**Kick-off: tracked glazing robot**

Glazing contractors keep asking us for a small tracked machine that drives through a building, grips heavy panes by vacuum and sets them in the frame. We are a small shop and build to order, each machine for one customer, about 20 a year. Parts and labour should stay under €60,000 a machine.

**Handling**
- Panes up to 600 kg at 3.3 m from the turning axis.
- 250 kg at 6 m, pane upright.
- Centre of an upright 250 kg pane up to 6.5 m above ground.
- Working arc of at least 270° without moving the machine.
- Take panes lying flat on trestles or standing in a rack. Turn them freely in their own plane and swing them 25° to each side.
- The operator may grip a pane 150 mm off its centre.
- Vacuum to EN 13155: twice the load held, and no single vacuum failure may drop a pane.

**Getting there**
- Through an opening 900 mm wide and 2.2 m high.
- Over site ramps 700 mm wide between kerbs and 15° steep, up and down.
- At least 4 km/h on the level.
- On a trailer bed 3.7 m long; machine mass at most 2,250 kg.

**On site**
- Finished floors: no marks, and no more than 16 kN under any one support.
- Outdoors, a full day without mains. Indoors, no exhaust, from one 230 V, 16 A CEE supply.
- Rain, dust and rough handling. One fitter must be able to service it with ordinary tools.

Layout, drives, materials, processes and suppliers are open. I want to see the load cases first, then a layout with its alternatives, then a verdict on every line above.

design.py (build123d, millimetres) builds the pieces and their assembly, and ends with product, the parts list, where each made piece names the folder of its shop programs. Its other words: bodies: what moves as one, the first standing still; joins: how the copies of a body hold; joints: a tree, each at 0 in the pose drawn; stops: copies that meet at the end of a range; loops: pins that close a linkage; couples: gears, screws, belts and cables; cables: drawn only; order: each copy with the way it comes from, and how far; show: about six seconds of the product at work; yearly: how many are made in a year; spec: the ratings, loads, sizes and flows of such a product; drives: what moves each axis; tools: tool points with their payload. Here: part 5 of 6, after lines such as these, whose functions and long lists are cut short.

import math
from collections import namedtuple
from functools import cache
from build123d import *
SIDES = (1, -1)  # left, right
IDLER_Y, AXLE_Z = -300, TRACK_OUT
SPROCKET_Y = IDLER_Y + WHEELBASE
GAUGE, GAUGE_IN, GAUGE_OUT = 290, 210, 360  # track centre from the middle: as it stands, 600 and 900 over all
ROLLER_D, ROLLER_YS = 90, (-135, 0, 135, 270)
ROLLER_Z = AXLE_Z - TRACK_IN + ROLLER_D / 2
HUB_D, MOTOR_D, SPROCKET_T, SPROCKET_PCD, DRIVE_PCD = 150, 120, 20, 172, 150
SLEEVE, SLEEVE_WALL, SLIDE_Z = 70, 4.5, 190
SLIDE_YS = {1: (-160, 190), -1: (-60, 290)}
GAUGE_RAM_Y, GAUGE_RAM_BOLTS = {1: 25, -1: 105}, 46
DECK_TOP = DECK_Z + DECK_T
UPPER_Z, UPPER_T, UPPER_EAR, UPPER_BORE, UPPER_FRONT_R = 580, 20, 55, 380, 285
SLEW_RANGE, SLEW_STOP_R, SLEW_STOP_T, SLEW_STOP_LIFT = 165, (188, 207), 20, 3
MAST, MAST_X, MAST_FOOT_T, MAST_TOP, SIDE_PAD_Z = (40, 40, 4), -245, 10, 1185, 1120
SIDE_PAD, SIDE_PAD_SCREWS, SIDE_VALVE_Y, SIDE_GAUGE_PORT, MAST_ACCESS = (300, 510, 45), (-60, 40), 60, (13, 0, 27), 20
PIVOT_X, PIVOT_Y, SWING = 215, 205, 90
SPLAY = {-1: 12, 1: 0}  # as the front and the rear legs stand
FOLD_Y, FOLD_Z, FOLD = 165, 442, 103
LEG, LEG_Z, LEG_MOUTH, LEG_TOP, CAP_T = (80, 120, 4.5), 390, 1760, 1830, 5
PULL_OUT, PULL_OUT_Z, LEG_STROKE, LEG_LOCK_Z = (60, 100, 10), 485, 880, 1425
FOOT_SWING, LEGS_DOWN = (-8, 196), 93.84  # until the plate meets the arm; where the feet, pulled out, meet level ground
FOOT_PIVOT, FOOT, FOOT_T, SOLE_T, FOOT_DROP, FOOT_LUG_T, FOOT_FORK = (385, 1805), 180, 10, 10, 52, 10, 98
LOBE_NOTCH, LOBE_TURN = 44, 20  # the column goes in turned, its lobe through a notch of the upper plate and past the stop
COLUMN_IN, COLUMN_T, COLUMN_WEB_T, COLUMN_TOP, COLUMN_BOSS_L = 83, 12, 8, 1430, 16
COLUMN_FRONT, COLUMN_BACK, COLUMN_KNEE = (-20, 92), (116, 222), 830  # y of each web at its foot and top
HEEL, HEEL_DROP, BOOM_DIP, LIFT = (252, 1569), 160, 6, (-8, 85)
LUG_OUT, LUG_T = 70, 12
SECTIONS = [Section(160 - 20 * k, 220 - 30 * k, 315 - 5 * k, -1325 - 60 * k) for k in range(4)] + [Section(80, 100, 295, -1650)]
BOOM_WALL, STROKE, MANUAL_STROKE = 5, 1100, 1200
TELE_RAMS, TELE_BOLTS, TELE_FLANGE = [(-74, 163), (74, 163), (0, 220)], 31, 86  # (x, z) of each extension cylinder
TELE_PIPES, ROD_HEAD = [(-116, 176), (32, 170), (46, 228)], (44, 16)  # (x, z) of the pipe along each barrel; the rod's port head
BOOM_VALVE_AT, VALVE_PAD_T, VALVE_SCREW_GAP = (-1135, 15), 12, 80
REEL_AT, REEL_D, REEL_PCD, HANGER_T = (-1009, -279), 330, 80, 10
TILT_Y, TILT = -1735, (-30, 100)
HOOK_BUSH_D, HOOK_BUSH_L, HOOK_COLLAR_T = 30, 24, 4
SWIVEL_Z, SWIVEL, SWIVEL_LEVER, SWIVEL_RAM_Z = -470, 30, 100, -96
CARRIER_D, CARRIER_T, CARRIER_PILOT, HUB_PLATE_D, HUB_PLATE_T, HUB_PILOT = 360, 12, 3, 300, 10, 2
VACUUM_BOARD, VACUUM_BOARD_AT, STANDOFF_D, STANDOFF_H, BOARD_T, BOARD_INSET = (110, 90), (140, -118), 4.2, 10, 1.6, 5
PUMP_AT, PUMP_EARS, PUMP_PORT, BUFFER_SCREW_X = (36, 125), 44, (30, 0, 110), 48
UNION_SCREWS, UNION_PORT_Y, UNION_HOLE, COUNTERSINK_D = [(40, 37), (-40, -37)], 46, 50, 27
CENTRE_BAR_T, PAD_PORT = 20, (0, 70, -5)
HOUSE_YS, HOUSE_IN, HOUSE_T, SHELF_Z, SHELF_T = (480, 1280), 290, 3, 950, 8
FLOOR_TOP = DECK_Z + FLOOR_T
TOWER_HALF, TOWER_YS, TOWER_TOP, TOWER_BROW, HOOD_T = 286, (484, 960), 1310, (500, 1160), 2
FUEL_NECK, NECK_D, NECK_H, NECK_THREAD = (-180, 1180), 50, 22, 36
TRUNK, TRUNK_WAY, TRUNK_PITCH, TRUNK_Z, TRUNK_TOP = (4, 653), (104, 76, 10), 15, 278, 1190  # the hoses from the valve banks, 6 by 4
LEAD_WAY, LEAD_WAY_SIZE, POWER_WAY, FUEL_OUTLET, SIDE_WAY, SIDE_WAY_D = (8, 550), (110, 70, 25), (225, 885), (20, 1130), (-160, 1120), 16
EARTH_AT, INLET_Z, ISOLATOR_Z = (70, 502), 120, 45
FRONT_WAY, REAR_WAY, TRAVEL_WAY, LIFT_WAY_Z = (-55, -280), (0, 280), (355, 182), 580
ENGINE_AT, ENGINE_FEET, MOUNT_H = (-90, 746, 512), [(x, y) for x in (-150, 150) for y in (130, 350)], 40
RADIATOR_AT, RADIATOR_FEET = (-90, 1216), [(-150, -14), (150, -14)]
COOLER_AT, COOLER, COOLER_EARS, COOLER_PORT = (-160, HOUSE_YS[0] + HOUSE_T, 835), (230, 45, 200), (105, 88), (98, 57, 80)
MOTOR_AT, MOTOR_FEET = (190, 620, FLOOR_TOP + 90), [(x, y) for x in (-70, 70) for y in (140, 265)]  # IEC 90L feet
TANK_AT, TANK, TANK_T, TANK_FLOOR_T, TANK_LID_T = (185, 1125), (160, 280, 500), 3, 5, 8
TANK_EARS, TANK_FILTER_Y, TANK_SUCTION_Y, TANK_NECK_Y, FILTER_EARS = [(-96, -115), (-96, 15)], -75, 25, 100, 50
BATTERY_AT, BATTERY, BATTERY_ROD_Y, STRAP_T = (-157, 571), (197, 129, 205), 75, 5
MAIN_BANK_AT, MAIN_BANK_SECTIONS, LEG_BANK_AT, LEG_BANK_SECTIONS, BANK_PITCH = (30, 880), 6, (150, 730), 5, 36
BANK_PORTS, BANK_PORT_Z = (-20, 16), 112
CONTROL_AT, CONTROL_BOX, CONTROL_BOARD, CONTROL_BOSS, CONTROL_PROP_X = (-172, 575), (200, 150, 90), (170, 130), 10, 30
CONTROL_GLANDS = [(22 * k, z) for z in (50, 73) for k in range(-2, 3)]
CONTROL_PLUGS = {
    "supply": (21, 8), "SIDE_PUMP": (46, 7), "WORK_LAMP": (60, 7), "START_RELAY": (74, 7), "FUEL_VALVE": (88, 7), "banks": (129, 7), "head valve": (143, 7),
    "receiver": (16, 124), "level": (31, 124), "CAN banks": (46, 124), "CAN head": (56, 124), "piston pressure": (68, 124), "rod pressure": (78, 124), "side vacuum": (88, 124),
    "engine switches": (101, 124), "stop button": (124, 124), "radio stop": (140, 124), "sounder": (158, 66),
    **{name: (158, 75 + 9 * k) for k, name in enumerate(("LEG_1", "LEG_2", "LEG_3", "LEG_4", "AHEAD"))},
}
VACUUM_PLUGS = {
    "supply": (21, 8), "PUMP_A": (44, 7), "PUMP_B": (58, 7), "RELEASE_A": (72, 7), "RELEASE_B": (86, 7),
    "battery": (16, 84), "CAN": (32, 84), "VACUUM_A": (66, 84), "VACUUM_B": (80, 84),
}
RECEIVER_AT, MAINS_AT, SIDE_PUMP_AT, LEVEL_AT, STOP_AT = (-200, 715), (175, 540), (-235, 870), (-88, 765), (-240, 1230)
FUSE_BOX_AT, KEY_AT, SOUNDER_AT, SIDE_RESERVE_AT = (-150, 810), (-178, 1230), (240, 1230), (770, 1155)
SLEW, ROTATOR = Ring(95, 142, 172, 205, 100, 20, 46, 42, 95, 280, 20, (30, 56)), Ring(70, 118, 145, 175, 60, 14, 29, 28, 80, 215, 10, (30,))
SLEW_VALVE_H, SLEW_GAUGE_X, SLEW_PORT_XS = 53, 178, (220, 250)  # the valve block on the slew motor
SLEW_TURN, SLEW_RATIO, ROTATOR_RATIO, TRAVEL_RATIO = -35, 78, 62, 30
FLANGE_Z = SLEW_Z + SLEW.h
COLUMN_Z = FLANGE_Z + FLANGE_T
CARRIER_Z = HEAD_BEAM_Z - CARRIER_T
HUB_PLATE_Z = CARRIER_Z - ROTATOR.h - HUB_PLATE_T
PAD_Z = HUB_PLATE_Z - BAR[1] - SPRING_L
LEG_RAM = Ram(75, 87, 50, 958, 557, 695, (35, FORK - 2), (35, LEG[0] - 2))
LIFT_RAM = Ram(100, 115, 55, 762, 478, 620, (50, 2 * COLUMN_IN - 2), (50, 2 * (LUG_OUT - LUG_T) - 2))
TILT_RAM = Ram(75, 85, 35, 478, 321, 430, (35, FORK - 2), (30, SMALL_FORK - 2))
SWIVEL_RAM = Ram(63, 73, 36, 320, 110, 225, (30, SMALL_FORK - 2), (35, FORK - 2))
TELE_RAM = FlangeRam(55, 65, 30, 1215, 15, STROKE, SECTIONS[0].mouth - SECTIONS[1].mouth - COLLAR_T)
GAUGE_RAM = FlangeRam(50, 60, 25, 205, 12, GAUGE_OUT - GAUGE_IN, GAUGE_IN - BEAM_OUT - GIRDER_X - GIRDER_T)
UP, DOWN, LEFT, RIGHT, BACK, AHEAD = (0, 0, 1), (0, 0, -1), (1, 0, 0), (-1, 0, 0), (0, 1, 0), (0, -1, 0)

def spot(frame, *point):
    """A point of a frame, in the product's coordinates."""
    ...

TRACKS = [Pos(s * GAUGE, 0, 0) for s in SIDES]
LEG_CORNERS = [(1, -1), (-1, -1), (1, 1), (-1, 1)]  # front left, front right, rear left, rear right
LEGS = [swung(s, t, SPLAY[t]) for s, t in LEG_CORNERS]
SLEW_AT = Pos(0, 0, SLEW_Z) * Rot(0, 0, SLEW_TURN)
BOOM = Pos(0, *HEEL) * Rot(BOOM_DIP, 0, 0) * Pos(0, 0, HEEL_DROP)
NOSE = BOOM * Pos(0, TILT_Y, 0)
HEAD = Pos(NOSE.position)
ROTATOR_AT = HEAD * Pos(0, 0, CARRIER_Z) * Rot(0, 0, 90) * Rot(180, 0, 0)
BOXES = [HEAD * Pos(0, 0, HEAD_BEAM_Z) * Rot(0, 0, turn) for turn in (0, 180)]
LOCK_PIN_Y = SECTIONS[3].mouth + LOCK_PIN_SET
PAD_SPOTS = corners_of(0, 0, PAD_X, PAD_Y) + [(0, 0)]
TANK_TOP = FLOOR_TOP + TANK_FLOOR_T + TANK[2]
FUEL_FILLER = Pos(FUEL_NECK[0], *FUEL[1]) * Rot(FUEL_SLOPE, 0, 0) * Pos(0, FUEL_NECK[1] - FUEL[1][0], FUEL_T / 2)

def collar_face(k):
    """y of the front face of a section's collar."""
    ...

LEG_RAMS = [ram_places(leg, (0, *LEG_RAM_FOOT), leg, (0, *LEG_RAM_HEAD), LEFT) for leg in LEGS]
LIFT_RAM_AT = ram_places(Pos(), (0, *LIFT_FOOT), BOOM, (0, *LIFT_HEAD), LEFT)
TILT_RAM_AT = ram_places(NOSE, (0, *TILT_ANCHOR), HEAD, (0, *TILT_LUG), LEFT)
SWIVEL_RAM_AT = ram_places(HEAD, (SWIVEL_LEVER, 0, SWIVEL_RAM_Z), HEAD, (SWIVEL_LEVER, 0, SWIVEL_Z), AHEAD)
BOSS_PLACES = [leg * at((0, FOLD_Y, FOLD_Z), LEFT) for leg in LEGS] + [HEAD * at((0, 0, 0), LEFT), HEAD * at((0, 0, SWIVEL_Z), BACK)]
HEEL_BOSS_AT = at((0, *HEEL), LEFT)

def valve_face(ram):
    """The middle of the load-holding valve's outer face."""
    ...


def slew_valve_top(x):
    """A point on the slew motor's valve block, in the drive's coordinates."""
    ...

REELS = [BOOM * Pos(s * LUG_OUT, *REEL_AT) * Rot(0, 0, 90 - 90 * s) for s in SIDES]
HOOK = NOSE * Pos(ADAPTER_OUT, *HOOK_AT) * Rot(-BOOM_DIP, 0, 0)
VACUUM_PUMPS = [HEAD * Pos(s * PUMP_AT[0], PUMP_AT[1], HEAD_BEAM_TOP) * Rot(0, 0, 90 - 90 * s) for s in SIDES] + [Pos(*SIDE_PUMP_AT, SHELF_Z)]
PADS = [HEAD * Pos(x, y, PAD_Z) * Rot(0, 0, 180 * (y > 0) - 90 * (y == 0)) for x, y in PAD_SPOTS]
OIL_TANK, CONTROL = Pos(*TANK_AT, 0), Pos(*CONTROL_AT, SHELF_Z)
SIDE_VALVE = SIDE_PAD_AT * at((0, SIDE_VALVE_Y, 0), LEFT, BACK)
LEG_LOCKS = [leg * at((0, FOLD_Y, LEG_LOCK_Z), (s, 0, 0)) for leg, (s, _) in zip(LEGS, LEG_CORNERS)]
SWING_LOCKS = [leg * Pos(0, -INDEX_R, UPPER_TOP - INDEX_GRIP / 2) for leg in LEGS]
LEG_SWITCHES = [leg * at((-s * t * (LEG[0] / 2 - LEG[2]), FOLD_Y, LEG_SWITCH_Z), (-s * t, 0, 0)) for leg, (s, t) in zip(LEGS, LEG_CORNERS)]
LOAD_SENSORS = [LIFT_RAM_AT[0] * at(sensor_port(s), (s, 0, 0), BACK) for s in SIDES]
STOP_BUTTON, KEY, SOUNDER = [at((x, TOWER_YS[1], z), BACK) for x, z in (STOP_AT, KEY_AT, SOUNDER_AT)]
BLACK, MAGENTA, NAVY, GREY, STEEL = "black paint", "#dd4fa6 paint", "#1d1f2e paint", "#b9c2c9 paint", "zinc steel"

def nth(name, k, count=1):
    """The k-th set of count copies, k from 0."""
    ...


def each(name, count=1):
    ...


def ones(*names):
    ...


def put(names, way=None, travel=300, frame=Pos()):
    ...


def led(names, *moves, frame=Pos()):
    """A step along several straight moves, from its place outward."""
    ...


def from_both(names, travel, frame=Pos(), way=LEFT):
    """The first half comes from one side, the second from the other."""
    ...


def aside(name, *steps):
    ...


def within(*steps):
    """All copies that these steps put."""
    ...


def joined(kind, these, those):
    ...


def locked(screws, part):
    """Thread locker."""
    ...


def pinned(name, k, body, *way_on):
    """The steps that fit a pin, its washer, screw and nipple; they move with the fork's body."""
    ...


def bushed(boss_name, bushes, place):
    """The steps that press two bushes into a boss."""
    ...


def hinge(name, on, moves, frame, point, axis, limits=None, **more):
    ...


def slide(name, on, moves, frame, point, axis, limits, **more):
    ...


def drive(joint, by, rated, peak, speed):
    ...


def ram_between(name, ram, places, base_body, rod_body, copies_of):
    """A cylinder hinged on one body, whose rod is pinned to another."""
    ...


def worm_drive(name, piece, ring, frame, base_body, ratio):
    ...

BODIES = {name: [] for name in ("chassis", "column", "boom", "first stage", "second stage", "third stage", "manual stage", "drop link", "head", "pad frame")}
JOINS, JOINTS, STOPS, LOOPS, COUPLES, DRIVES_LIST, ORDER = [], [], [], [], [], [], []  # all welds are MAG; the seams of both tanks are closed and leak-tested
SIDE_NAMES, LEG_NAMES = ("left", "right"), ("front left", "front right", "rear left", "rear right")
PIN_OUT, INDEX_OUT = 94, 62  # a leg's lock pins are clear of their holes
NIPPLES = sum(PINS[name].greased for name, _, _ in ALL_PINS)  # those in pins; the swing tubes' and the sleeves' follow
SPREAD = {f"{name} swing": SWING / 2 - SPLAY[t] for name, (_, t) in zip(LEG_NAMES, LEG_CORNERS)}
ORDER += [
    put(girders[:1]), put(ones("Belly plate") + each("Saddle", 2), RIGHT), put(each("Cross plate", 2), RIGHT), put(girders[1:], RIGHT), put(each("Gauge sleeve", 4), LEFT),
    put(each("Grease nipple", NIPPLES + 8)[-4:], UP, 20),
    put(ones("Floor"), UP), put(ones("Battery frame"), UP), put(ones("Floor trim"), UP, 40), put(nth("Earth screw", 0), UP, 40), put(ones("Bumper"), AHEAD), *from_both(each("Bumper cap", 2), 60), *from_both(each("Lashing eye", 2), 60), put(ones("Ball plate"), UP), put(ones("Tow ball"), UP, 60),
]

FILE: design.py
# Track units
for k, (s, side, track) in enumerate(zip(SIDES, SIDE_NAMES, TRACKS)):
    out, inward, beam = (s, 0, 0), (-s, 0, 0), f"{side} track beam"
    inner, outer, webs = nth("Inner track plate", k), nth("Outer track plate", k), nth("Track top plate", k) + nth("Bulkhead", k)
    joined("weld", inner + outer, webs)
    joined("weld", inner, nth("Gauge slide", k, 2))
    joined("weld", nth("Yoke arm", k, 2), nth("Yoke bridge", k))
    gauge_ram, travel = nth("Gauge barrel", k) + nth("Gauge rod", k), nth("Travel motor", k) + nth("Travel rotor", k) + nth("Travel hub", k)
    unit = aside(
        f"{side} track unit",
        put(inner), put(webs[:1], out), put(webs[1:], out), put(outer, out), put(nth("Gauge slide", k, 2), inward),
        aside(f"{side} yoke", put(nth("Yoke bridge", k)), *from_both(nth("Yoke arm", k, 2), 40), put(nth("Idler", k) + nth("Idler axle", k), AHEAD)),
        put([f"@{side} yoke"], AHEAD), *from_both(nth("Idler screw", k, 2), 60),
        put(nth("Tension nut", k), DOWN, 150), led(nth("Tension screw", k), (0, 100, 0), (0, 0, -150)),
        *[put(nth("Roller", 4 * k + i) + nth("Roller axle", 4 * k + i), DOWN, 120) for i in range(4)], *from_both(nth("Axle screw", k, 8), 50),
        aside(f"{side} drive", put(travel), put(nth("Sprocket", k), out, 120), put(nth("Sprocket screw", k, 6), out, 90)),
        led([f"@{side} drive"], (30 * s, 0, 0), (0, 300, 0)), put(nth("Drive screw", k, 6), inward, 40),
        {"put": nth("Track", k), "in_place": "wound"})  # endless: levered on over the slackened idler
    locked(nth("Sprocket screw", k, 6), travel[2:])
    closing = [put(nth("Gauge rod screw", k), out, 200), put(nth("Service cover", k), out, 40), put(nth("Service cover screw", k, 4), out, 40)]
    ORDER += [put(gauge_ram, out), put(nth("Gauge flange screw", k, 2), out, 50), unit, put([f"@{side} track unit"], out, 400), *closing]
    wheels = {
        f"{side} sprocket": travel[2:] + nth("Sprocket", k) + nth("Sprocket screw", k, 6), f"{side} travel rotor": travel[1:2], f"{side} idler": nth("Idler", k),
        **{f"{side} roller {i + 1}": nth("Roller", 4 * k + i) for i in range(4)},
    }
    BODIES[beam] = [name for name in within(unit, *closing) + gauge_ram[1:] if not any(name in wheel for wheel in wheels.values())]
    BODIES.update(wheels)
    slide(f"{side} gauge", "chassis", beam, Pos(), (0, SLIDE_YS[s][0], SLIDE_Z), out, (GAUGE_IN - GAUGE, GAUGE_OUT - GAUGE))
    STOPS += [{"joint": f"{side} gauge", "at": end - GAUGE, "between": gauge_ram} for end in (GAUGE_IN, GAUGE_OUT)]
    for wheel, (y, z) in zip(wheels, [(SPROCKET_Y, AXLE_Z)] * 2 + [(IDLER_Y, AXLE_Z)] + [(y, ROLLER_Z) for y in ROLLER_YS]):
        hinge(wheel, beam, wheel, track, (0, y, z), LEFT)
    COUPLES += [
        {"follows": f"{side} travel rotor", "drive": f"{side} sprocket", "ratio": -TRAVEL_RATIO, "between": travel[1:], "unit": True},
        {"follows": f"{side} idler", "drive": f"{side} sprocket", "between": nth("Idler", k) + nth("Sprocket", k), "belt": nth("Track", k)[0]},
    ]
    drive(f"{side} gauge", gauge_ram, 25000, 31000, 30)  # drawing in
    drive(f"{side} sprocket", travel[:2], 750, 1000, 580)  # torque on 12 cm3; 5 km/h on 5 cm3, with 15 l/min a side

# Crane base, with the legs' swing brackets
posts = [aside(f"post {k + 1}", put(nth("Post", k)), *from_both(nth("Post dowel", k, 2), 40, way=UP)) for k in range(3)]
posts[2]["steps"].insert(1, put(ones("Slew stop"), AHEAD, 40))
base = [
    put(ones("Deck")), put(ones("Slew housing", "Slew ring", "Slew worm", "Slew motor"), UP), put(each("Slew base screw", 12), DOWN, 70), put(ones("Oil gauge"), UP, 40),
    *[step for k, post in enumerate(posts) for step in (post, put([f"@post {k + 1}"], UP))], put(nth("Proximity switch", 8), BACK, 80),
    put(each("Post screw", 12), DOWN, 80), put(ones("Upper plate"), UP), put(nth("Post screw", 3, 4) + nth("Post screw", 4, 4), UP, 80),
]
for k in range(3):
    joined("press", nth("Post", k), nth("Post dowel", k, 2))
locked(nth("Proximity switch", 8), nth("Post", 2))
locked(each("Proximity switch", 4) + each("Swing screw", 8), ones("Upper plate"))
joined("weld", nth("Post", 2), ones("Slew stop"))
for k, (name, leg) in enumerate(zip(LEG_NAMES, LEGS)):
    tube, ribs, cheeks = nth("Swing tube", k), nth("Lower rib", k) + nth("Upper rib", k), nth("Leg cheek", k, 2)
    joined("weld", ribs, tube + cheeks)
    bracket = aside(f"{name} bracket", put(tube), put(ribs[:1], DOWN, 60), put(ribs[1:], UP, 60), *from_both(cheeks, 60, leg), *bushed(tube, nth("Swing bush", k, 2), leg),
                    put(nth("Grease nipple", NIPPLES + k), AHEAD, 20, leg))
    BODIES[f"{name} bracket"] = within(bracket)
    base += [bracket, put([f"@{name} bracket"], BACK, 400, leg), *pinned("Swing pin", k, "chassis")]
joined("weld", ones("Mast foot"), ones("Mast"))
base.append(put(each("Swing screw", 8) + each("Proximity switch", 4), UP, 70))
ORDER += [aside("crane base", *base), put(["@crane base"], UP), put(each("Deck screw", 6), UP, 70)]

# Power pack and housing
tank_halves, sides = each("Oil tank half", 2), each("Housing side", 2)
joined("weld", tank_halves, ones("Oil tank floor", "Oil tank lid"))
joined("weld", tank_halves[:1], tank_halves[1:])
joined("weld", ones("Oil tank lid"), nth("Filler neck", 0))
joined("weld", ones("Oil tank floor"), nth("Filler neck", 3))
joined("weld", ones("Housing front", "Housing rear", "Shelf"), sides)
joined("weld", ones("Shelf"), ones("Housing front", "Housing rear", "Heat shield", "Tower", "Tower rear"))
joined("weld", ones("Tower"), ones("Tower rear"))
joined("weld", each("Grab ear", 2), ones("Housing rear", "Grab rail"))
joined("glue", ones("Ramp plate"), ones("Housing rear"))
clinch_nuts = {"Housing side-1": nth("Clinch nut", 0, 4), "Housing side-2": nth("Clinch nut", 1, 4), "Tower-1": nth("Clinch nut", 2, 4), "Housing rear-1": nth("Clinch nut", 3, 4)}
for sheet, nuts in clinch_nuts.items():
    joined("press", [sheet], nuts)
joined("clamp", ones("Battery fuse"), ones("Battery"))
joined("weld", ones("Fuel tank floor"), nth("Filler neck", 2))
joined("weld", ones("Hood skin"), each("Hood side", 2))
joined("weld", ones("Fuel tank shell", "Fuel tank floor"), each("Fuel tank end", 2))
joined("weld", ones("Fuel tank shell"), ones("Fuel tank floor") + nth("Filler neck", 1))
ORDER += [
    put(ones("Radiator"), BACK, 200), put(nth("Floor screw", 0, 2), UP, 700), put(each("Engine mount", 4), UP, 120),
    *[aside(f"{what} with pump", put(ones(mover)), put(nth("Pump coupling", k), AHEAD, 80), put(ones(pump), AHEAD, 60), put(nth("Pump screw", k, 4), AHEAD, 110))
      for k, (what, mover, pump) in enumerate((("diesel", "Diesel", "Diesel pump"), ("motor", "Mains motor", "Mains pump")))],
    put(["@diesel with pump"], UP, 600), *[led(nth("Engine screw", k, 2), (0, 0, 45), (-300 * s, 0, 0)) for k, s in enumerate(SIDES)],
    put(["@motor with pump"], UP, 700), put(each("Motor screw", 4), UP, 22),
    aside("oil tank", put(ones("Oil tank floor")), put(tank_halves[:1], UP), put(tank_halves[1:], RIGHT), put(ones("Oil tank lid"), UP), put(nth("Filler neck", 0), UP, 40),
          put(nth("Filler neck", 3), DOWN, 40), put(ones("Drain plug"), DOWN, 40),
          put(ones("Return filter", "Suction strainer"), UP, 500), put(each("Filter screw", 4), UP, 60), put(ones("Dipstick cap"), UP, 260)),
    put(["@oil tank"], UP, 700), put(nth("Floor screw", 1, 2), UP, 30),
    put(ones("Battery"), UP, 700), put(each("Battery rod", 2), UP, 300), put(ones("Battery strap"), UP, 100), put(each("Battery nut", 2), UP, 60), put(ones("Battery fuse"), UP, 60),
    *[aside(f"{sheet} with nuts", put([sheet]), *[put(nuts[2 * i:2 * i + 2], way, 20) for i, way in enumerate(ways)])
      for (sheet, nuts), ways in zip(clinch_nuts.items(), ((RIGHT, RIGHT), (LEFT, LEFT), (RIGHT, LEFT), (AHEAD, AHEAD)))],
    aside("housing", put(ones("Shelf")), put(ones("Heat shield"), DOWN, 40), put(["Housing front-1"], DOWN), put(["@Housing rear-1 with nuts"], DOWN), *from_both([f"@{side} with nuts" for side in sides], 100),
          put(["@Tower-1 with nuts"], UP), put(ones("Tower rear"), BACK), put(each("Grab ear", 2), BACK, 100), put(ones("Grab rail"), BACK, 100),
          put(ones("Tower grommet"), AHEAD, 20), put(ones("Shelf trim", "Lead trim") + nth("Earth screw", 1), UP, 400), put(ones("Oil cooler"), DOWN, 700), put(each("Cooler screw", 4), AHEAD, 30)),
    put(["@housing"], UP, 750), *from_both(each("Housing screw", 6), 40),
    aside("fuel tank", put(ones("Fuel tank floor")), put(ones("Fuel tank shell"), UP), *from_both(each("Fuel tank end", 2), 50), put(nth("Filler neck", 1), UP, 40, FUEL_FILLER),
          put(ones("Filler cap"), UP, 40, FUEL_FILLER), put(nth("Filler neck", 2), DOWN, 40), put(ones("Fuel cock"), DOWN, 40)),
    put(["@fuel tank"], UP, 450), put(each("Fuel tank screw", 2), UP, 150), put(ones("Tank cover"), UP, 100), put(each("Tank cover screw", 4), UP, 100),
    put(ones("Main valve bank", "Leg valve bank", "Control box", "Radio receiver", "Mains box", "Level sensor", "Fuse box") + nth("Vacuum pump", 2), UP, 450),
    put(each("Bank screw", 4) + each("Shelf screw", 10) + nth("Vacuum pump screw", 2, 2), UP, 450), put(ones("Vacuum sensor"), LEFT, 20),
    put(ones("Control board"), UP, 450), put(each("Board screw", 10)[4:], UP, 450), put(ones("Control lid"), UP, 450), put(each("Lid screw", 4), UP, 450),
    led(nth("Vacuum reserve", 2), (20, 0, 0), (0, 0, 250)), put(each("Reserve screw", 2), RIGHT, 30), put(each("Reserve nut", 2), LEFT, 50),
    put(ones("Stop button", "Sounder"), BACK, 80), led(ones("Stop button nut") + nth("Panel nut", 1), (0, -42, 0), (0, 0, 200)),
    led(ones("Battery isolator"), (0, -50, 0), (0, 0, 200)), put(nth("Panel nut", 0), BACK, 60),
]

# Column
column_sides = each("Column side", 2)
joined("weld", column_sides, ones("Column flange", "Column front", "Column back"))
joined("weld", ones("Column flange"), ones("Column front", "Column back"))
for k in range(2):
    joined("weld", nth("Column side", k), nth("Column boss", k, 2))
column = aside("column", put(ones("Column flange")), put(column_sides[:1], UP), put(ones("Column front", "Column back"), RIGHT), put(column_sides[1:], RIGHT),
               *from_both(each("Column boss", 4), 40))
BODIES["column"] += within(column) + each("Column screw", 10) + each("Slew stop screw", 2) + ones("Slew ring", "Slew dog")
under_back = nth("Column screw", 1, 2)
ORDER += [column, {**put(["@column"], UP, 1100), "turn": {"at": [0, 0, FLANGE_Z], "axis": UP, "angle": LOBE_TURN}}]
ORDER += [put([name for name in each("Column screw", 10) if name not in under_back], UP, 1200), led(under_back, (0, 0, 300), (0, 150, 0), (0, 0, 900))]
ORDER += [led(ones("Slew dog"), (0, 0, 40), (0, -450, 0), (0, 0, 900)), put(each("Slew stop screw", 2), UP, 1200)]
ORDER += [aside("lift cylinder", put(ones("Lift barrel", "Lift rod")), *from_both(each("Pressure sensor", 2), 60)), put(["@lift cylinder"], AHEAD, 600), *pinned("Column pin", 0, "column")]
ORDER += [put(each("Swing lock pin", 4), UP, 70)]

# Boom, nested from the smallest section outward
STAGES = ["boom", "first stage", "second stage", "third stage", "manual stage"]
TUBES = ones("Outer boom", "First extension", "Second extension", "Third extension", "Manual extension")
COLLARS = ones("Outer collar", "First collar", "Second collar", "Third collar")
lugs, hangers = each("Boom lug", 2), each("Reel hanger", 2)
joined("weld", TUBES[4:], ones("Stop block"))
joined("weld", TUBES[:1], lugs + hangers + each("Valve pad", 2))
joined("weld", lugs, ones("Heel boss"))
nest = []
for k in range(4, -1, -1):
    own, inner = [put(TUBES[k:k + 1])], []
    if k == 4:
        own.append(put(ones("Stop block"), UP, 40, BOOM))
    else:
        joined("weld", TUBES[k:k + 1], COLLARS[k:k + 1])
        own.append(put(COLLARS[k:k + 1], AHEAD, 60, BOOM))
    if k == 0:
        own += [put(lugs + hangers, DOWN, 60, BOOM), put(ones("Heel boss"), LEFT, 200), *from_both(each("Valve pad", 2), 40, way=RIGHT), *bushed(ones("Heel boss"), each("Heel bush", 2), HEEL_BOSS_AT)]
    if k < 3:
        tele_ram = nth("Telescope barrel", k) + nth("Telescope rod", k)
        own += [put(tele_ram, AHEAD, 1300, BOOM), put(nth("Telescope flange screw", k, 4), AHEAD, 100, BOOM)]
        BODIES[STAGES[k + 1]] += tele_ram[1:] + nth("Rod nut", k)
        slide(f"telescope {k + 1}", STAGES[k], STAGES[k + 1], BOOM, (0, SECTIONS[k].mouth, 0), AHEAD, (0, STROKE))
        STOPS += [{"joint": f"telescope {k + 1}", "at": end, "between": tele_ram} for end in (0, STROKE)]
        drive(f"telescope {k + 1}", tele_ram, 32000, 35000, 150)  # both ways: relieved at 150 bar outward, 210 inward. One spool feeds all three, which go out in turn
    if k < 4:
        inner = [nest, put([f"@{STAGES[k + 1]}"], AHEAD, 2000, BOOM), *from_both(nth("Wear pad peg", k, 8), 14, BOOM, UP)]
        locked(nth("Wear pad peg", k, 8), TUBES[k:k + 1])
        locked(*((nth("Rod nut", k), tele_ram[1:]) if k < 3 else (ones("Stop screw"), TUBES[k:k + 1])))
        inner.append(put(nth("Rod nut", k), AHEAD, 25, BOOM) if k < 3 else put(ones("Stop screw"), UP, 40, BOOM))
    pads = []
    if k > 0:
        locked(nth("Wear pad peg", k + 3, 8), TUBES[k:k + 1])
        tail_pads, mouth_pads = nth("Wear pad", k + 3, 4), nth("Wear pad", k - 1, 4)
        pads = [*from_both(nth("Wear pad peg", k + 3, 8), 30, BOOM, UP), *from_both(tail_pads, 50, BOOM, UP), *from_both(mouth_pads[:2], 40), *from_both(mouth_pads[2:], 40)]
        BODIES[STAGES[k - 1]] += mouth_pads
    BODIES[STAGES[k]] += [name for name in within(*own, *inner[2:], *pads[:4]) if not name.startswith(("Telescope rod", "Rod nut"))]
    nest = aside(STAGES[k], *own, *inner, *pads)
fittings = [
    put(ones("Tail cover"), BACK, 60, BOOM), *from_both(each("Tail cover screw", 2), 30, BOOM, UP), *from_both(each("Name plate", 2), 40), *from_both(each("Name plate screw", 8), 40),
    *from_both(ones("Boom sensor", "Boom valve"), 60), *from_both(each("Boom valve screw", 4), 70),
    put(ones("Cable reel shaft", "Cable reel drum"), LEFT, 100), put(ones("Hose reel shaft", "Hose reel drum"), RIGHT, 100),
    led(nth("Reel screw", 0, 4), (-30, 0, 0), (0, 0, -200), frame=BOOM), led(nth("Reel screw", 1, 4), (30, 0, 0), (0, 0, -200), frame=BOOM),
]
nest["steps"] += fittings
BODIES["boom"] += [name for name in within(*fittings) if "drum" not in name]
BODIES["lock pin"] = ones("Lock pin")
ORDER += [nest, put(["@boom"], UP, 500), *pinned("Column pin", 1, "column"), *pinned("Lift pin", 0, "boom"), put(ones("Lock pin"), LEFT, 150)]
hinge("slew", "chassis", "column", Pos(), (0, 0, FLANGE_Z), UP, (-SLEW_RANGE, SLEW_RANGE), after={**SPREAD, **{f"{name} leg": LEGS_DOWN for name in LEG_NAMES}, "lift": 30})
STOPS += [{"joint": "slew", "at": s * SLEW_RANGE, "between": ones("Slew dog", "Slew stop")} for s in SIDES]
hinge("lift", "column", "boom", Pos(), (0, *HEEL), RIGHT, LIFT)
worm_drive("slew", "Slew", SLEW, SLEW_AT, "chassis", SLEW_RATIO)
ram_between("lift", LIFT_RAM, LIFT_RAM_AT, "column", "boom", ones("Lift barrel", "Lift rod"))
BODIES["lift barrel"] += each("Pressure sensor", 2)
drive("slew", ones("Slew motor", "Slew worm"), 4500, 6000, 9)
drive("lift", ones("Lift barrel", "Lift rod"), 48000, 54000, 4)  # up to 45 degrees; at 85 the lever is shorter and gives 29000. The load chart asks three quarters of the cylinder at most
slide("lock pin", "third stage", "lock pin", BOOM, (0, LOCK_PIN_Y, 0), LEFT, (0, 120), loose=True)  # all lock pins are kept in by their balls until the button is pressed
# To set the manual extension, the head is stood on the ground and the pin drawn; the telescope then runs the third stage along it
slide("manual extension", "third stage", "manual stage", BOOM, (0, SECTIONS[3].mouth, 0), AHEAD, (0, MANUAL_STROKE), after={"lock pin": 120}, holds_by=ones("Lock pin", "Manual extension"))
STOPS += [{"joint": "manual extension", "at": 0, "between": ones("Adapter plate", "Third extension")}, {"joint": "manual extension", "at": MANUAL_STROKE, "between": ones("Stop block", "Stop screw")}]
for reel, name in zip(REELS, ("Cable reel", "Hose reel")):
    BODIES[name.lower()] = ones(f"{name} drum")
    hinge(name.lower(), "boom", name.lower(), reel, (60, 0, 0), LEFT)

# Side pick-up
ORDER += [aside("side pick-up", put(ones("Mast foot")), put(ones("Mast"), UP), put(ones("Side pad"), RIGHT, 60), put(each("Side pad screw", 2) + ones("Side pad valve"), LEFT, 60),
                put(nth("Vacuum gauge", 2), BACK, 30)),
          put(["@side pick-up"], RIGHT, 200), put(nth("Post screw", 5, 4), UP, 70)]

# Legs
for k, (name, leg, (s, t)) in enumerate(zip(LEG_NAMES, LEGS, LEG_CORNERS)):
    tube, plates, leg_boss, leg_ram = nth("Leg tube", k), nth("Leg head plate", k, 2), nth("Fork boss", k), nth("Leg barrel", k) + nth("Leg rod", k)
    inner, arms, shoe, guide, lock = nth("Leg extension", k), nth("Foot arm", k, 2), nth("Leg shoe", k), nth("Leg guide", k), nth("Leg lock pin", k)
    strap, switch, index_pin = nth("Leg strap", k), nth("Proximity switch", 4 + k), nth("Swing lock pin", k)
    joined("weld", tube, plates + strap + leg_boss)
    joined("weld", plates, strap)
    joined("weld", inner, arms + nth("Leg cap", k))
    joined("weld", arms, nth("Foot boss", k))
    joined("weld", nth("Foot plate", k), nth("Foot lug", k, 2))
    joined("glue", nth("Foot sole", k), nth("Foot plate", k))
    locked(switch + nth("Guide screw", k, 2), tube)
    frame = aside(f"{name} leg", put(tube), put(leg_boss, LEFT, 120, leg), *from_both(plates, 50, leg), put(strap, UP, 100), *bushed(leg_boss, nth("Fork bush", k, 2), BOSS_PLACES[k]))
    pull_out = aside(f"{name} extension", put(inner), put(nth("Leg cap", k), UP, 40), *from_both(arms, 50, leg), put(nth("Foot boss", k), LEFT, 140, leg),
                     put(guide, DOWN, 1300), put(shoe, DOWN, 60), *from_both(nth("Shoe screw", k, 2), 30, leg, BACK))
    guiding = [put(nth("Guide screw", k, 2), BACK, 30, leg), put(switch, UP, 30, LEG_SWITCHES[k])]
    foot = aside(f"{name} foot", put(nth("Foot plate", k)), put(nth("Foot lug", k, 2), UP, 60), put(nth("Foot sole", k), DOWN, 60))
    BODIES.update({f"{name} leg": within(frame, *guiding) + guide, f"{name} lock pin": lock, f"{name} swing pin": index_pin,
                   f"{name} extension": [piece for piece in within(pull_out) if piece not in guide], f"{name} foot": within(foot)})
    frame["steps"] += [pull_out, put([f"@{name} extension"], UP, 1400), *guiding, put(lock, UP, 110, LEG_LOCKS[k])]
    ORDER += [put(leg_ram, UP, 500), *pinned("Fork pin", 2 * k + 1, f"{name} bracket", (0, -130 * t, 80), (400 * s, 0, 0)), frame, put([f"@{name} leg"], UP, 1500), *pinned("Fork pin", 2 * k, f"{name} bracket", *[(0, 60, 0), (0, 0, 1700)] * (t > 0)),
              *pinned("Leg head pin", k, f"{name} leg"), foot, put([f"@{name} foot"], BACK, 200, leg), *pinned("Foot pin", k, f"{name} foot")]
    swing = (-SPLAY[t], SWING - SPLAY[t])
    hinge(f"{name} swing", "chassis", f"{name} bracket", leg, (0, 0, UPPER_Z), (0, 0, -s * t), swing, after={f"{name} swing pin": INDEX_OUT}, holds_by=index_pin + ones("Upper plate"))
    slide(f"{name} swing pin", f"{name} bracket", f"{name} swing pin", SWING_LOCKS[k], (0, 0, 0), UP, (0, INDEX_OUT), comes_out=True)
    STOPS += [{"joint": f"{name} swing", "at": end, "between": nth("Upper rib", k) + [screw]} for end, screw in zip(swing, nth("Swing screw", k, 2))]
    hinge(f"{name} leg", f"{name} bracket", f"{name} leg", leg, (0, FOLD_Y, FOLD_Z), RIGHT, (0, FOLD), after={f"{name} swing": SPREAD[f"{name} swing"]})
    slide(f"{name} lock pin", f"{name} leg", f"{name} lock pin", LEG_LOCKS[k], (0, 0, 0), UP, (0, PIN_OUT), loose=True)
    slide(f"{name} extension", f"{name} leg", f"{name} extension", leg, (0, FOLD_Y, LEG_MOUTH), UP, (0, LEG_STROKE), after={f"{name} lock pin": PIN_OUT}, holds_by=lock + inner)
    STOPS += [{"joint": f"{name} extension", "at": 0, "between": arms[:1] + tube}, {"joint": f"{name} extension", "at": LEG_STROKE, "between": shoe + nth("Guide screw", 2 * k)}]
    hinge(f"{name} foot", f"{name} extension", f"{name} foot", leg, (0, *FOOT_PIVOT), LEFT, FOOT_SWING, holds_by="load")
    ram_between(name, LEG_RAM, LEG_RAMS[k], f"{name} bracket", f"{name} leg", leg_ram)
    drive(f"{name} leg", leg_ram, 16000, 21000, 8)  # lifts the machine; the worst working load, 32000, is held by the valve at 265 bar

# Head
plates, cheeks, rails = each("Adapter plate", 2), each("Swivel cheek", 2), each("Pad rail", 2)
joined("weld", ones("Adapter socket"), plates + ones("Switch tab"))
joined("weld", ones("Drop link"), nth("Fork boss", 2, 2) + ones("Link cap") + each("Tilt lug", 2) + each("Swivel lug", 2))
joined("weld", ones("Head beam"), cheeks + ones("Head end plate", "Carrier plate"))
joined("weld", rails, each("Pad bar", 2) + ones("Centre bar", "Hub plate"))
for k in range(2):
    joined("weld", nth("Pad bar", k), nth("Bar cap", k, 2))
studs = each("Pad stud", 4) + ones("Centre stud")
for stud, pad in zip(studs, each("Suction pad", 5)):
    locked([stud], [pad])
locked(ones("Hook screw"), plates[:1])
locked(nth("Proximity switch", 9), ones("Switch tab"))
locked(each("Hub screw", 8), ones("Rotator ring"))
joined("press", nth("Head tray", 0), each("Standoff", 4))
adapter = aside("adapter", put(ones("Adapter socket")), *from_both(plates, 50), put(ones("Switch tab"), UP, 40, BOOM), put(nth("Proximity switch", 9), AHEAD, 60, BOOM))
link = aside("drop link", put(ones("Drop link")), put(nth("Fork boss", 4), LEFT, 120), put(nth("Fork boss", 5), BACK, 120), put(ones("Link cap"), UP, 40),
             put(each("Tilt lug", 2), BACK, 60), put(each("Swivel lug", 2), LEFT, 60),
             *bushed(nth("Fork boss", 4), nth("Fork bush", 4, 2), BOSS_PLACES[4]), *bushed(nth("Fork boss", 5), nth("Fork bush", 5, 2), BOSS_PLACES[5]))
pad_frame = aside("pad frame", put(ones("Centre bar")), *from_both(rails, 60), *from_both(each("Pad bar", 2), 60, way=BACK), put(ones("Hub plate"), UP, 60),
                  *[step for k in range(2) for step in from_both(nth("Bar cap", k, 2), 30)], put(studs, UP, 130), put(ones("Union rotor", "Union stator"), UP, 60), put(each("Union screw", 2), DOWN, 150))
pads = [put(each("Pad spring", 5), DOWN, 80), put(each("Suction pad", 5), DOWN, 60), put(each("Pad valve", 5), UP, 15)]
head = aside(
    "head", put(ones("Head beam")), put(ones("Head end plate"), AHEAD, 40), put(cheeks, UP, 60), put(ones("Carrier plate"), DOWN, 60), *from_both(each("Beam grommet", 4), 20),
    put(ones("Rotator housing", "Rotator ring", "Rotator worm", "Rotator motor"), DOWN, 100), put(each("Rotator screw", 6), UP, 50),
    pad_frame, put(["@pad frame"], DOWN, 200), put(each("Hub screw", 8), DOWN, 150), *pads,
    put(ones("Buffer"), AHEAD, 40), put(each("Buffer screw", 2), AHEAD, 40),
    aside("left tray", put(nth("Head tray", 0)), put(each("Standoff", 4), DOWN, 20)), put(["@left tray"], LEFT), put(nth("Head tray", 1), RIGHT), put(each("Tray screw", 4), UP, 70),
    put(each("Vacuum reserve", 2) + each("Vacuum valve", 2) + ones("Alarm battery", "Vacuum board"), UP, 55), put(each("Vacuum part screw", 10) + each("Board screw", 4), UP, 70),
    *from_both(each("Head box", 2), 320), *from_both(each("Box end", 2), 100),
    put(nth("Box screw", 0, 3) + nth("Box screw", 3, 3), BACK, 30), put(nth("Box screw", 1, 3) + nth("Box screw", 2, 3), AHEAD, 30))
vacuum = [put(each("Vacuum pump", 2), BACK, 200), put(each("Vacuum pump screw", 4), UP, 160), *from_both(each("Vacuum gauge", 2), 40)]

nose = [put(ones("Head valve"), RIGHT, 60), put(each("Head valve screw", 2), RIGHT, 100), put(ones("Hook", "Hook bush"), LEFT, 50), put(ones("Hook screw", "Wire anchor"), LEFT, 50),
        put(ones("Work lamp"), RIGHT, 50), put(ones("Lamp screw"), RIGHT, 40), put(ones("Yellow plug", "Green plug"), RIGHT, 100)]
BODIES["manual stage"] += [name for name in within(adapter, *nose) if name != "Hook-1"]
BODIES["hook"] = ones("Hook")
adapter["steps"] += [put(ones("Tilt barrel", "Tilt rod"), DOWN, 250), *pinned("Fork pin", 9, "manual stage")]
BODIES["drop link"] += within(link)
BODIES["pad frame"] += [name for name in within(pad_frame, *pads) if name != "Union stator-1"] + ones("Rotator ring") + each("Hub screw", 8)
BODIES["head"] += [name for name in within(head, *vacuum) if name not in BODIES["pad frame"] + ones("Rotator worm")]
ORDER += [
    adapter, put(["@adapter"], AHEAD, 700, BOOM), *pinned("Fork pin", 8, "manual stage"),
    link, put(["@drop link"], AHEAD), *pinned("Fork pin", 10, "manual stage"), *pinned("Lug pin", 0, "drop link"),
    put(ones("Swivel barrel", "Swivel rod"), LEFT, 150), *pinned("Lug pin", 1, "drop link"),
    head, put(["@head"], DOWN, 200), *pinned("Fork pin", 11, "head"), *pinned("Fork pin", 12, "head"), *vacuum, *nose,
    aside("hood", put(ones("Hood skin")), *from_both(each("Hood side", 2), 50)), led(["@hood"], (0, 0, 170), (0, 900, 0)), *from_both(each("Hood screw", 4), 40),
    *from_both(each("Door", 2), 50), *from_both(each("Door screw", 8), 40),
    led(ones("Hatch"), (0, 10, 0), (0, 0, -150), (0, 200, 0)), put(each("Hatch screw", 4), BACK, 100),
    put(ones("Ramp plate"), BACK, 40),
]
hinge("tilt", "manual stage", "drop link", HEAD, (0, 0, 0), RIGHT, TILT)
hinge("swivel", "drop link", "head", HEAD, (0, 0, SWIVEL_Z), BACK, (-SWIVEL, SWIVEL))
hinge("rotation", "head", "pad frame", HEAD, (0, 0, CARRIER_Z), UP)
hinge("hook", "manual stage", "hook", HOOK, (HOOK_BUSH_L / 2, 0, 0), LEFT, slack=True)
ram_between("tilt", TILT_RAM, TILT_RAM_AT, "manual stage", "drop link", ones("Tilt barrel", "Tilt rod"))
ram_between("swivel", SWIVEL_RAM, SWIVEL_RAM_AT, "drop link", "head", ones("Swivel barrel", "Swivel rod"))
worm_drive("rotation", "Rotator", ROTATOR, ROTATOR_AT, "head", ROTATOR_RATIO)
drive("tilt", ones("Tilt barrel", "Tilt rod"), 6700, 7400, 5)
drive("swivel", ones("Swivel barrel", "Swivel rod"), 3500, 4400, 5)
drive("rotation", ones("Rotator motor", "Rotator worm"), 1200, 1500, 12)


# ---------------------------------------------------------------- hoses and cables

RUBBER = "black rubber"
HOSE, THIN_HOSE, MAIN_HOSE, SUCTION, COOLANT, FUEL_LINE = [(d, RUBBER) for d in (12, 8, 18, 25, 24, 10)]
VACUUM_LINE, POWER, LEAD, SIGNAL, WIRE = (8, "black plastic"), (10, RUBBER), (7, RUBBER), (5, "grey plastic"), (4, "grey plastic")
EARTH, PLUS_LEAD, PIPE, PAD_LINE = (4, "#9bc53d plastic"), (7, "red plastic"), (10, STEEL), (8, "#3f78c8 plastic")
CABLES = []


def on(body, *points, frame=Pos()):
    return [(body, Vector(spot(frame, *point))) for point in points]


def lay(kind, *runs, bend=5):
    """A hose or cable along straight runs, each corner rounded to at most bend diameters."""
    (d, finish), corners = kind, [corner for run in runs for corner in run]
    legs = [b - a for (_, a), (_, b) in zip(corners, corners[1:])]
    halves = [0, *[math.tan(math.radians(a.get_angle(b)) / 2) for a, b in zip(legs, legs[1:])], 0]
    radii = [0.98 * leg.length / max(halves[k] + halves[k + 1], 1e-6) for k, leg in enumerate(legs)]
    through = []
    for k, (body, point) in enumerate(corners):
        back = halves[k] * min(bend * d, *radii[max(k - 1, 0):k + 1])
        for way, side in [(legs[i].normalized(), side) for i, side in ((k - 1, -1), (k, 1)) if 0 <= i < len(legs)]:
            through.append([body, [round(v, 1) for v in point + way * (side * back)], [round(v, 3) for v in way]])
    CABLES.append({"d": d, "finish": finish, "through": through})


def fixed(*points):
    return on("chassis", *points)


def trunk(column, row, start):
    """From over the shelf, down through the housing, and forward between the girders: its x and height there, and the way so far."""
    x, y, z = TRUNK[0] + TRUNK_PITCH * (column - 2.5), TRUNK[1] + TRUNK_PITCH * (row - 1.5), TRUNK_Z - TRUNK_PITCH * row
    last, top = start[-1][1], TRUNK_TOP - TRUNK_PITCH * row
    return x, z, start + fixed((last.X, last.Y, top), (x, y, top), (x, y, z))


def bank_port(bank_at, sections, k, side):
    return fixed((bank_at[0] + BANK_PITCH * (k + 0.5 - sections / 2), bank_at[1] + BANK_PORTS[side], SHELF_Z + BANK_PORT_Z))


def main_port(k, side):
    return bank_port(MAIN_BANK_AT, MAIN_BANK_SECTIONS, k, side)


def leg_port(k, side):
    return bank_port(LEG_BANK_AT, LEG_BANK_SECTIONS, k, side)


def over_plug(size, plug, board_z, z):
    """A plug of a circuit board, and the point above it."""
    return [(plug[0] + 2 - size[0] / 2, size[1] / 2 - plug[1], height) for height in (board_z + BOARD_T, z)]


def from_control(name, gland, x):
    """From a plug of the control board through a gland, and on to x."""
    y, z = CONTROL_GLANDS[gland]
    plug, over = over_plug(CONTROL_BOARD, CONTROL_PLUGS[name], CONTROL_BOSS, z)
    return on("chassis", plug, over, (CONTROL_BOX[0] / 2 - 16, y, z), (x - CONTROL_AT[0], y, z), frame=CONTROL)


def from_vacuum_board(name, z):
    return on("head", *over_plug(VACUUM_BOARD, VACUUM_PLUGS[name], STANDOFF_H, z), frame=BOXES[0] * Pos(*VACUUM_BOARD_AT, 0))


def in_beam(*points):
    return on("head", *points, frame=BOXES[0])


def on_engine(*points):
    return on("chassis", *points, frame=Pos(ENGINE_AT))


def under_deck(x, z, s, t, lane, y):
    """From the trunk to a way through the deck, round the hoses that rise to the column, and up."""
    return fixed(*[(x, 240, z), (x + 40 * s, 150, z), (x + 40 * s, -60, z), (lane, -190, z)] * (t < 0), (lane, y, z), (lane, y, 490))


def to_boom(x, y, z):
    """Up through the slew ring and the column, with slack for both, and under the boom."""
    return (fixed((x, y, z), (x, y, DECK_TOP)) + on("column", (x, y, COLUMN_Z + 150), (x, y + 15, COLUMN_KNEE), (x, y + 125, COLUMN_TOP - 50), (x, y + 70, COLUMN_TOP + 60))
            + on("boom", (x, -185, BELLY_RUN - y / 3), (x, -635, BELLY_RUN - y / 3), frame=BOOM))


BELLY_RUN, REEL_RUN = -SECTIONS[0].h / 2 + 6, REEL_AT[1] + 115.5

# Work hoses, in pairs
for side, way in enumerate(SIDES):
    for k, (s, name) in enumerate(zip(SIDES, SIDE_NAMES)):  # travel
        x, z, start = trunk(2 + 2 * s + side, 3, main_port(1 - k, side))
        y, low = TRAVEL_WAY[0] - 2, TRAVEL_WAY[1] + 3 + 8 * way
        lay(HOSE, start, fixed((x, 460, z), (x, y, low + 10), (s * 120, y, low)), on(f"{name} track beam", (s * (GAUGE - 80), y, low), (s * (GAUGE - 80), SPROCKET_Y - math.sqrt((MOTOR_D / 2) ** 2 - (low - AXLE_Z) ** 2), low)))

    x, z, start = trunk(2 + side, 0, leg_port(4, side))  # gauge
    lay(THIN_HOSE, start, fixed((x, 200, z), (-75 * way, GAUGE_RAM_Y[-1], z), (-75 * way, GAUGE_RAM_Y[-1], SLIDE_Z + GAUGE_RAM.tube / 2)))
    lay(THIN_HOSE, fixed(*[(s * 70 * way, GAUGE_RAM_Y[s], SLIDE_Z - GAUGE_RAM.tube / 2 - drop) for s, drop in ((1, 0), (1, 29 - 8 * side), (-1, 29 - 8 * side), (-1, 0))]))

    for k, (name, (s, t)) in enumerate(zip(LEG_NAMES, LEG_CORNERS)):  # legs
        x, z, start = trunk(2 + 2 * s + side, int(t < 0), leg_port(3 - k, side))
        lane, y = (x, REAR_WAY[1]) if t > 0 else (FRONT_WAY[0] + 14 * (s + side - 0.5), FRONT_WAY[1] - 8)
        out, port = -s * t * (75 + 14 * side), valve_face(LEG_RAM)[2] + 14 * way
        lay(HOSE, start, under_deck(x, z, s, t, lane, y), fixed((s * (100 + 14 * side), t * 285, 600), (s * (100 + 14 * side), t * 285, 1010 + 14 * side)),
            on(f"{name} barrel", (out, -55, 330 + 14 * side), (out, -55, port), (-s * t * 22, -55, port), frame=LEG_RAMS[k][0]))

    x, z, start = trunk(2 + side, 1, main_port(2, side))  # slew
    lane, y, port = FRONT_WAY[0] - 7 * way, FRONT_WAY[1] + 8, spot(SLEW_AT, *slew_valve_top(SLEW_PORT_XS[side]))
    lay(HOSE, start, fixed((x, 240, z), (x - 72, 130, z + 16), (x - 72, -120, z + 16), (lane, y, z), (lane, y, 535), (*port[:2], 535), port))

    x, z, start = trunk(2 + side, 2, main_port(3, side))  # lift
    lay(HOSE, start, fixed((x, 28, z), (x, 28, DECK_TOP)), on("column", (x, 28, LIFT_WAY_Z), (x, -168, LIFT_WAY_Z)), on("lift barrel", (x, -73, 90), frame=LIFT_RAM_AT[0]))

    x, z, start = trunk(side, 2, main_port(4, side))  # telescope, as far as its load-holding valve
    port = BOOM_VALVE_AT[1] + 18 * way
    lay(HOSE, start, to_boom(x, 45, z), on("boom", (-112, -795 - 30 * side, BELLY_RUN - 15), (-112, -935, port), (-112, BOOM_VALVE_AT[0] + 65, port), frame=BOOM))

    x, z, start = trunk(4 + side, 2, main_port(5, side))  # pressure and return for the head, over the reel
    lay(HOSE, start, to_boom(x, 45, z), on("boom", (x, -835, BELLY_RUN - 15), (20, REEL_AT[0] + 8 * way, REEL_AT[1]), (-LUG_OUT, REEL_AT[0] + 8 * way, REEL_AT[1]), frame=BOOM))
    lay(HOSE, on("boom", (-124 + 7 * way, REEL_AT[0], REEL_RUN), frame=BOOM), on("manual stage", (-124 + 7 * way, 300, REEL_RUN), (-108 + 7 * way, 100, REEL_RUN), (-108 + 7 * way, 100, -110), frame=NOSE))

    lay(THIN_HOSE, on("manual stage", (-80 + 6 * way, 100, -110), (-80 + 6 * way, 100, -225 + 5 * way), frame=NOSE),  # tilt
        on("tilt barrel", (14 * way, -85, 330), (14 * way, -58, 220), (14 * way, -58, 145), frame=TILT_RAM_AT[0]))
    x = -97 + 12 * way
    lay(THIN_HOSE, on("manual stage", (x, 28, -55), (x, -70 + 10 * way, -55), frame=NOSE),  # swivel
        on("drop link", (x, -120 + 10 * way, 0), (75, -110 + 10 * way, 60), (235, -95 + 10 * way, 0), (275, -50, -120), frame=HEAD), on("swivel barrel", (8 * way, -125, 105), (8 * way, -62, 105), frame=SWIVEL_RAM_AT[0]), bend=20)
    lay(HOSE, on("manual stage", (x, 28, 55), (x, -50 + 8 * way, 60), (45, -85, 145 - 14 * side), frame=NOSE),  # rotation
        on("drop link", (140 - 14 * side, -100, -20), (150 - 14 * side, -100, -200), (-10, -60, -275 + 14 * side), (-62, -50 + 14 * side, -300), frame=HEAD),
        on("head", (-150 + 14 * side, 60, -480), (-160, 270 - 14 * side, -520), (-160, 270 - 14 * side, CARRIER_Z - ROTATOR.worm_z - 8 * way), (-160, ROTATOR.motor, CARRIER_Z - ROTATOR.worm_z - 8 * way), frame=HEAD), bend=12)

# Telescope: past the valve there is only steel pipe. Each cylinder feeds the next through its rod, so that no pipe spans a stroke
GAPS = [collar_face(k) - TELE_RAM.shoulder + ROD_HEAD[1] / 2 for k in range(2)]
ROD_SIDE_PIPES = [
    [(-112, BOOM_VALVE_AT[0] - 65, 33), (-112, -1260, 33), (-112, -1260, 110), (-94, -1260, 137)],
    [(-54, GAPS[0], 154), (43, GAPS[0], 154)],
    [(54, GAPS[1], 173), (22, GAPS[1], 196)],
]
PISTON_SIDE_PORTS = [(TELE_PIPES[0][0], BOOM_VALVE_AT[0], BOOM_VALVE_AT[1] + 60), (-53, GAPS[0], 170), (65, GAPS[1], 183)]
for k, ((x, z), (pipe_x, pipe_z), port) in enumerate(zip(TELE_RAMS, TELE_PIPES, PISTON_SIDE_PORTS)):
    end = collar_face(k) + TELE_RAM.barrel
    lay(PIPE, on(STAGES[k], *ROD_SIDE_PIPES[k], frame=BOOM), bend=3)
    lay(PIPE, on(STAGES[k], port, (pipe_x, port[1], pipe_z), (pipe_x, end + 45, pipe_z), (x, end + 45, z), (x, end, z), frame=BOOM), bend=3)

# Power pack: suction, pressure, return through the cooler, coolant, fuel
STRAINER, FILTER = [(TANK_AT[0], TANK_AT[1] + y, TANK_TOP + TANK_LID_T + 30) for y in (TANK_SUCTION_Y, TANK_FILTER_Y)]
DIESEL_PORT, MAINS_PORT = [(x, y - 52, z) for x, y, z in (ENGINE_AT, MOTOR_AT)]
lay(SUCTION, on("chassis", (-28, 0, 0), (-90, -50, 0), (-88, -320, 0), frame=Pos(STRAINER)), on("chassis", (135, 85, 230), (0, 0, 210), (0, 0, 50), frame=Pos(DIESEL_PORT)))
lay(MAIN_HOSE, on("chassis", (28, 0, 0), (75, -40, 0), (75, -250, 0), frame=Pos(STRAINER)), on("chassis", (30, 0, 330), (0, 0, 50), frame=Pos(MAINS_PORT)))
lay(MAIN_HOSE, on("chassis", (-42, 0, 0), (-110, 0, 0), (-110, 0, 310), (170, 75, 310), frame=Pos(DIESEL_PORT)), fixed((POWER_WAY[0] + 20, POWER_WAY[1] - 20, 822), (POWER_WAY[0] + 20, POWER_WAY[1] - 20, 1012), (154, POWER_WAY[1] - 20, 1012)))
lay(HOSE, on("chassis", (-42, 0, 0), (-90, 0, 0), (-90, 0, 220), frame=Pos(MAINS_PORT)), fixed((POWER_WAY[0], POWER_WAY[1], 760), (*POWER_WAY, 990), (154, POWER_WAY[1], 990)))
COOLER_IN, COOLER_OUT = [Vector(COOLER_AT) + Vector(s * COOLER_PORT[0], *COOLER_PORT[1:]) for s in SIDES]
lay(MAIN_HOSE, fixed((154, POWER_WAY[1] + 20, 1012), (POWER_WAY[0] - 20, POWER_WAY[1] + 20, 1012), (POWER_WAY[0] - 20, POWER_WAY[1] + 20, 900), (120, 770, COOLER_IN.Z), (COOLER_IN.X, 740, COOLER_IN.Z), COOLER_IN))
lay(MAIN_HOSE, fixed(COOLER_OUT, (COOLER_OUT.X, 780, COOLER_OUT.Z), (-120, 780, 880), (160, 780, 865), (FILTER[0], 930, FILTER[2]), (FILTER[0], FILTER[1] - 41, FILTER[2])))
for x in (95, 125):
    lay(HOSE, fixed((x, MAIN_BANK_AT[1] - 85, 1000), (x, LEG_BANK_AT[1] + 42, 1000)))
lay(COOLANT, on_engine((80, 340, 235), (160, 390, 260), (160, RADIATOR_AT[1] - ENGINE_AT[1], 290)))
lay(COOLANT, on_engine((70, 400, -45), (110, 430, -85), (110, RADIATOR_AT[1] - ENGINE_AT[1], -125)))
lay(FUEL_LINE, fixed((*FUEL_OUTLET, SHELF_Z - NECK_H - 44), (*FUEL_OUTLET, 840), (82, 1060, 790), (82, 1040, 640), (ENGINE_AT[0] + 135, 1040, 640)))

# Vacuum: filter, valve, reserve and union of each circuit; both circuits reach every pad
for s, box in zip(SIDES, BOXES):
    lay(VACUUM_LINE, in_beam((s * 84, 145, 180), (s * 84, 222, 180), (s * 42, 222, 26), (s * 42, s * 75, 26), (s * 140, s * 75, 26), (s * 140, s * 100, 26)))
    lay(VACUUM_LINE, on("head", (170, 120, 22), (215, 120, 22), frame=box))
    lay(VACUUM_LINE, on("head", (115, 100, 32), (115, 72, 32), (0, 86, 32), (0, 18, 32), frame=box))
    lay(WIRE, in_beam((s * PUMP_AT[0], PUMP_AT[1] + 32, 100), (s * PUMP_AT[0], 205, 100), (s * 34, 205, 46), (s * 34, 0, 46), (30, -78 - 3 * s, 40)), from_vacuum_board("PUMP_A" if s > 0 else "PUMP_B", 40)[::-1])
for circuit in SIDES:
    for (x, y), pad in zip(PAD_SPOTS, PADS):
        near, slot_y = y * circuit > 0, circuit * UNION_PORT_Y
        slot_x = math.copysign(8 if near else 16, x) if x else 0
        start = [(slot_x, slot_y, z) for z in (HUB_PLATE_Z + HUB_PLATE_T + HUB_PILOT, PAD_Z + (30 if near else 20))] + [(0.6 * x, slot_y, PAD_Z + 20)] * (y * circuit < 0)
        end = [(7 * circuit, PAD_PORT[1] + reach, z) for reach, z in ((80, 16), (12, 6))] if x else [(-reach * circuit, PAD_PORT[1], 6) for reach in (60, 15)]
        lay(PAD_LINE, on("pad frame", *start, frame=HEAD), on("pad frame", *end, frame=pad))
RESERVE_X = HOUSE_T + 44 - TOWER_HALF
lay(VACUUM_LINE, fixed((-185, SIDE_PUMP_AT[1], 1080), (-185, SIDE_PUMP_AT[1], SIDE_RESERVE_AT[1]), (RESERVE_X, SIDE_PUMP_AT[1], SIDE_RESERVE_AT[1])))
lay(VACUUM_LINE, fixed((RESERVE_X, 660, SIDE_WAY[1]), (SIDE_WAY[0], 660, SIDE_WAY[1]), (SIDE_WAY[0], 450, SIDE_WAY[1]), (-145, 340, SIDE_PAD_Z - 30), (-150, 190, SIDE_PAD_Z - 70)),
    on("chassis", (0, -70, SIDE_GAUGE_PORT[2]), (0, -SIDE_GAUGE_PORT[0], SIDE_GAUGE_PORT[2]), frame=SIDE_VALVE))

# Electrics
PLUS, MINUS = [(BATTERY_AT[0] + s * 75, BATTERY_AT[1] + 35, FLOOR_TOP + BATTERY[2] + 18) for s in (-1, 1)]
FUSED, FUSES = (PLUS[0] + 5, PLUS[1] - 52), Pos(*FUSE_BOX_AT, SHELF_Z + 40)
lay((11, "red plastic"), fixed(PLUS, (*PLUS[:2], 630), (-250, 760, 630)), on_engine((-122, 120, 20), (-122, 170, 20)))  # starter
lay((11, RUBBER), fixed(MINUS, (*MINUS[:2], 610), (-160, 660, 690)), on_engine((-40, 10, 178), (-40, 70, 178)))  # earth
lay((6, "red plastic"), on_engine((-125, 295, 135), (-125, 260, 135), (-136, 260, 55)))  # alternator
lay(PLUS_LEAD, fixed((*FUSED, PLUS[2]), (*FUSED, 715), (-24, 530, 715), (-24, 530, 1100), (-140, 680, KEY_AT[1])), on("chassis", (8, 0, -120), (8, 0, -48), frame=KEY))  # to the isolator
lay(PLUS_LEAD, on("chassis", (-8, 0, -48), (-8, 0, -150), frame=KEY), on("chassis", (-28, 0, 120), (-28, 0, 0), frame=FUSES))  # on to the fuse box


def from_fuses(k, z):
    return on("chassis", (12 * k - 16, 0, 0), (12 * k - 16, 0, z - FUSES.position.Z), frame=FUSES)


start = from_control("supply", 0, -30)
lay(PLUS_LEAD, start, fixed((-30, start[-1][1].Y, 1090), (-40, 660, 1090)), from_fuses(0, 1090)[::-1])
lay(SIGNAL, from_fuses(1, 1100), fixed((20, 572, 1100), (20, 572, 860), (-40, 620, COOLER_AT[2])), on("chassis", (0, 150, 0), (0, COOLER[1] + 60, 0), frame=Pos(COOLER_AT)))  # cooler fan
lay(LEAD, from_fuses(3, 1080), fixed((32, 572, 1080), (32, 572, 670), (*MINUS[:2], 670), MINUS))  # minus bar
lay(LEAD, fixed((85, 530, 990), (25, 530, 990), (25, 530, 700), (PLUS[0] - 6, PLUS[1] - 52, 700), (PLUS[0] - 6, PLUS[1] - 52, PLUS[2])))  # charger
for start in (from_control("supply", 5, 4), fixed((85, 520, 980), (14, 530, 980))):  # the minus leads of board and charger
    lay(LEAD, start, fixed((start[-1][1].X, start[-1][1].Y, 650), (*MINUS[:2], 650), MINUS))
lay(EARTH, fixed((85, EARTH_AT[1], 1000), (*EARTH_AT, 1000), (*EARTH_AT, SHELF_Z + 5.3)))
lay(EARTH, fixed((85, 542, 975), (50, 542, 975), (50, 542, 450), (*EARTH_AT, 400), (*EARTH_AT, FLOOR_TOP + 5.3)))
lay(POWER, fixed((85, 555, 1010), (40, 555, 1010), (40, 555, 700), (MOTOR_AT[0], 795, 700), (MOTOR_AT[0], 795, MOTOR_AT[2] + 130)))  # mains motor
for kind, name in ((LEAD, "START_RELAY"), (WIRE, "FUEL_VALVE"), (WIRE, "engine switches")):  # the engine's loom
    lay(kind, from_control(name, 1, -8), fixed((-8, 570, 950), (-8, 570, 880), (-150, 700, 770)), on_engine((-60, 85, 248)))
lay(LEAD, from_control("banks", 2, 76), fixed((76, LEG_BANK_AT[1] - 85, 1000)))
lay(WIRE, from_control("CAN banks", 2, 66), fixed((66, LEG_BANK_AT[1] - 85, 1000)))
lay(LEAD, fixed((60, LEG_BANK_AT[1] + 42, 985), (48, MAIN_BANK_AT[1] - 85, 985)))
IN_TOWER = {
    "stop button": (9, [(-205, 840, 1250), spot(STOP_BUTTON, 0, 0, -70), spot(STOP_BUTTON, 0, 0, -40)]),
    "sounder": (9, [(-80, 790, 1240), spot(SOUNDER, 0, 0, -150), spot(SOUNDER, 0, 0, -40)]),
    "receiver": (8, [(-165, RECEIVER_AT[1], 1110), (-165, RECEIVER_AT[1], SHELF_Z + 110)]),
    "radio stop": (8, [(-155, RECEIVER_AT[1], 1110), (-155, RECEIVER_AT[1], SHELF_Z + 110)]),
    "level": (7, [(*LEVEL_AT, 1110), (*LEVEL_AT, SHELF_Z + 28)]),
    "SIDE_PUMP": (6, [(-215, 775, 1075), (SIDE_PUMP_AT[0], 790, 1000), (SIDE_PUMP_AT[0], SIDE_PUMP_AT[1] - 32, 1000)]),
    "side vacuum": (6, [spot(VACUUM_PUMPS[2] * Pos(PUMP_PORT), reach, 0, 0) for reach in (95, 50)]),
}
for name, (gland, end) in IN_TOWER.items():
    start = from_control(name, gland, -28)
    lay(SIGNAL, start, fixed((-28, start[-1][1].Y, 1110), (-80, 680, 1110), *end))
OVER_REEL = [(POWER, from_fuses(2, 1120), 4), (LEAD, from_control("head valve", 4, -15), 6), (WIRE, from_control("WORK_LAMP", 4, -15), 10), (WIRE, from_control("CAN head", 4, -15), 10)]
for kind, source, bend in OVER_REEL:  # in one sheath; the first is the vacuum board's supply
    x, z, start = trunk(3, 3, source)
    lay(kind, start, to_boom(x, 66, z), on("boom", (-20, -835, BELLY_RUN - 30), (-20, *REEL_AT), (LUG_OUT, *REEL_AT), frame=BOOM), bend=bend)
for s, name, sensor in zip(SIDES, ("piston pressure", "rod pressure"), LOAD_SENSORS):
    x, z, start = trunk(2 + 0.2 * s, 3, from_control(name, 3, -20))
    lay(SIGNAL, start, fixed((x, 66, z), (x, 66, DECK_TOP)), on("column", (x, 66, 520), (36 * s, 30, LIFT_WAY_Z), (36 * s, -160, LIFT_WAY_Z)),
        on("lift barrel", (0, -120 * s, 68), (0, 0, 68), (0, 0, 44), frame=sensor))
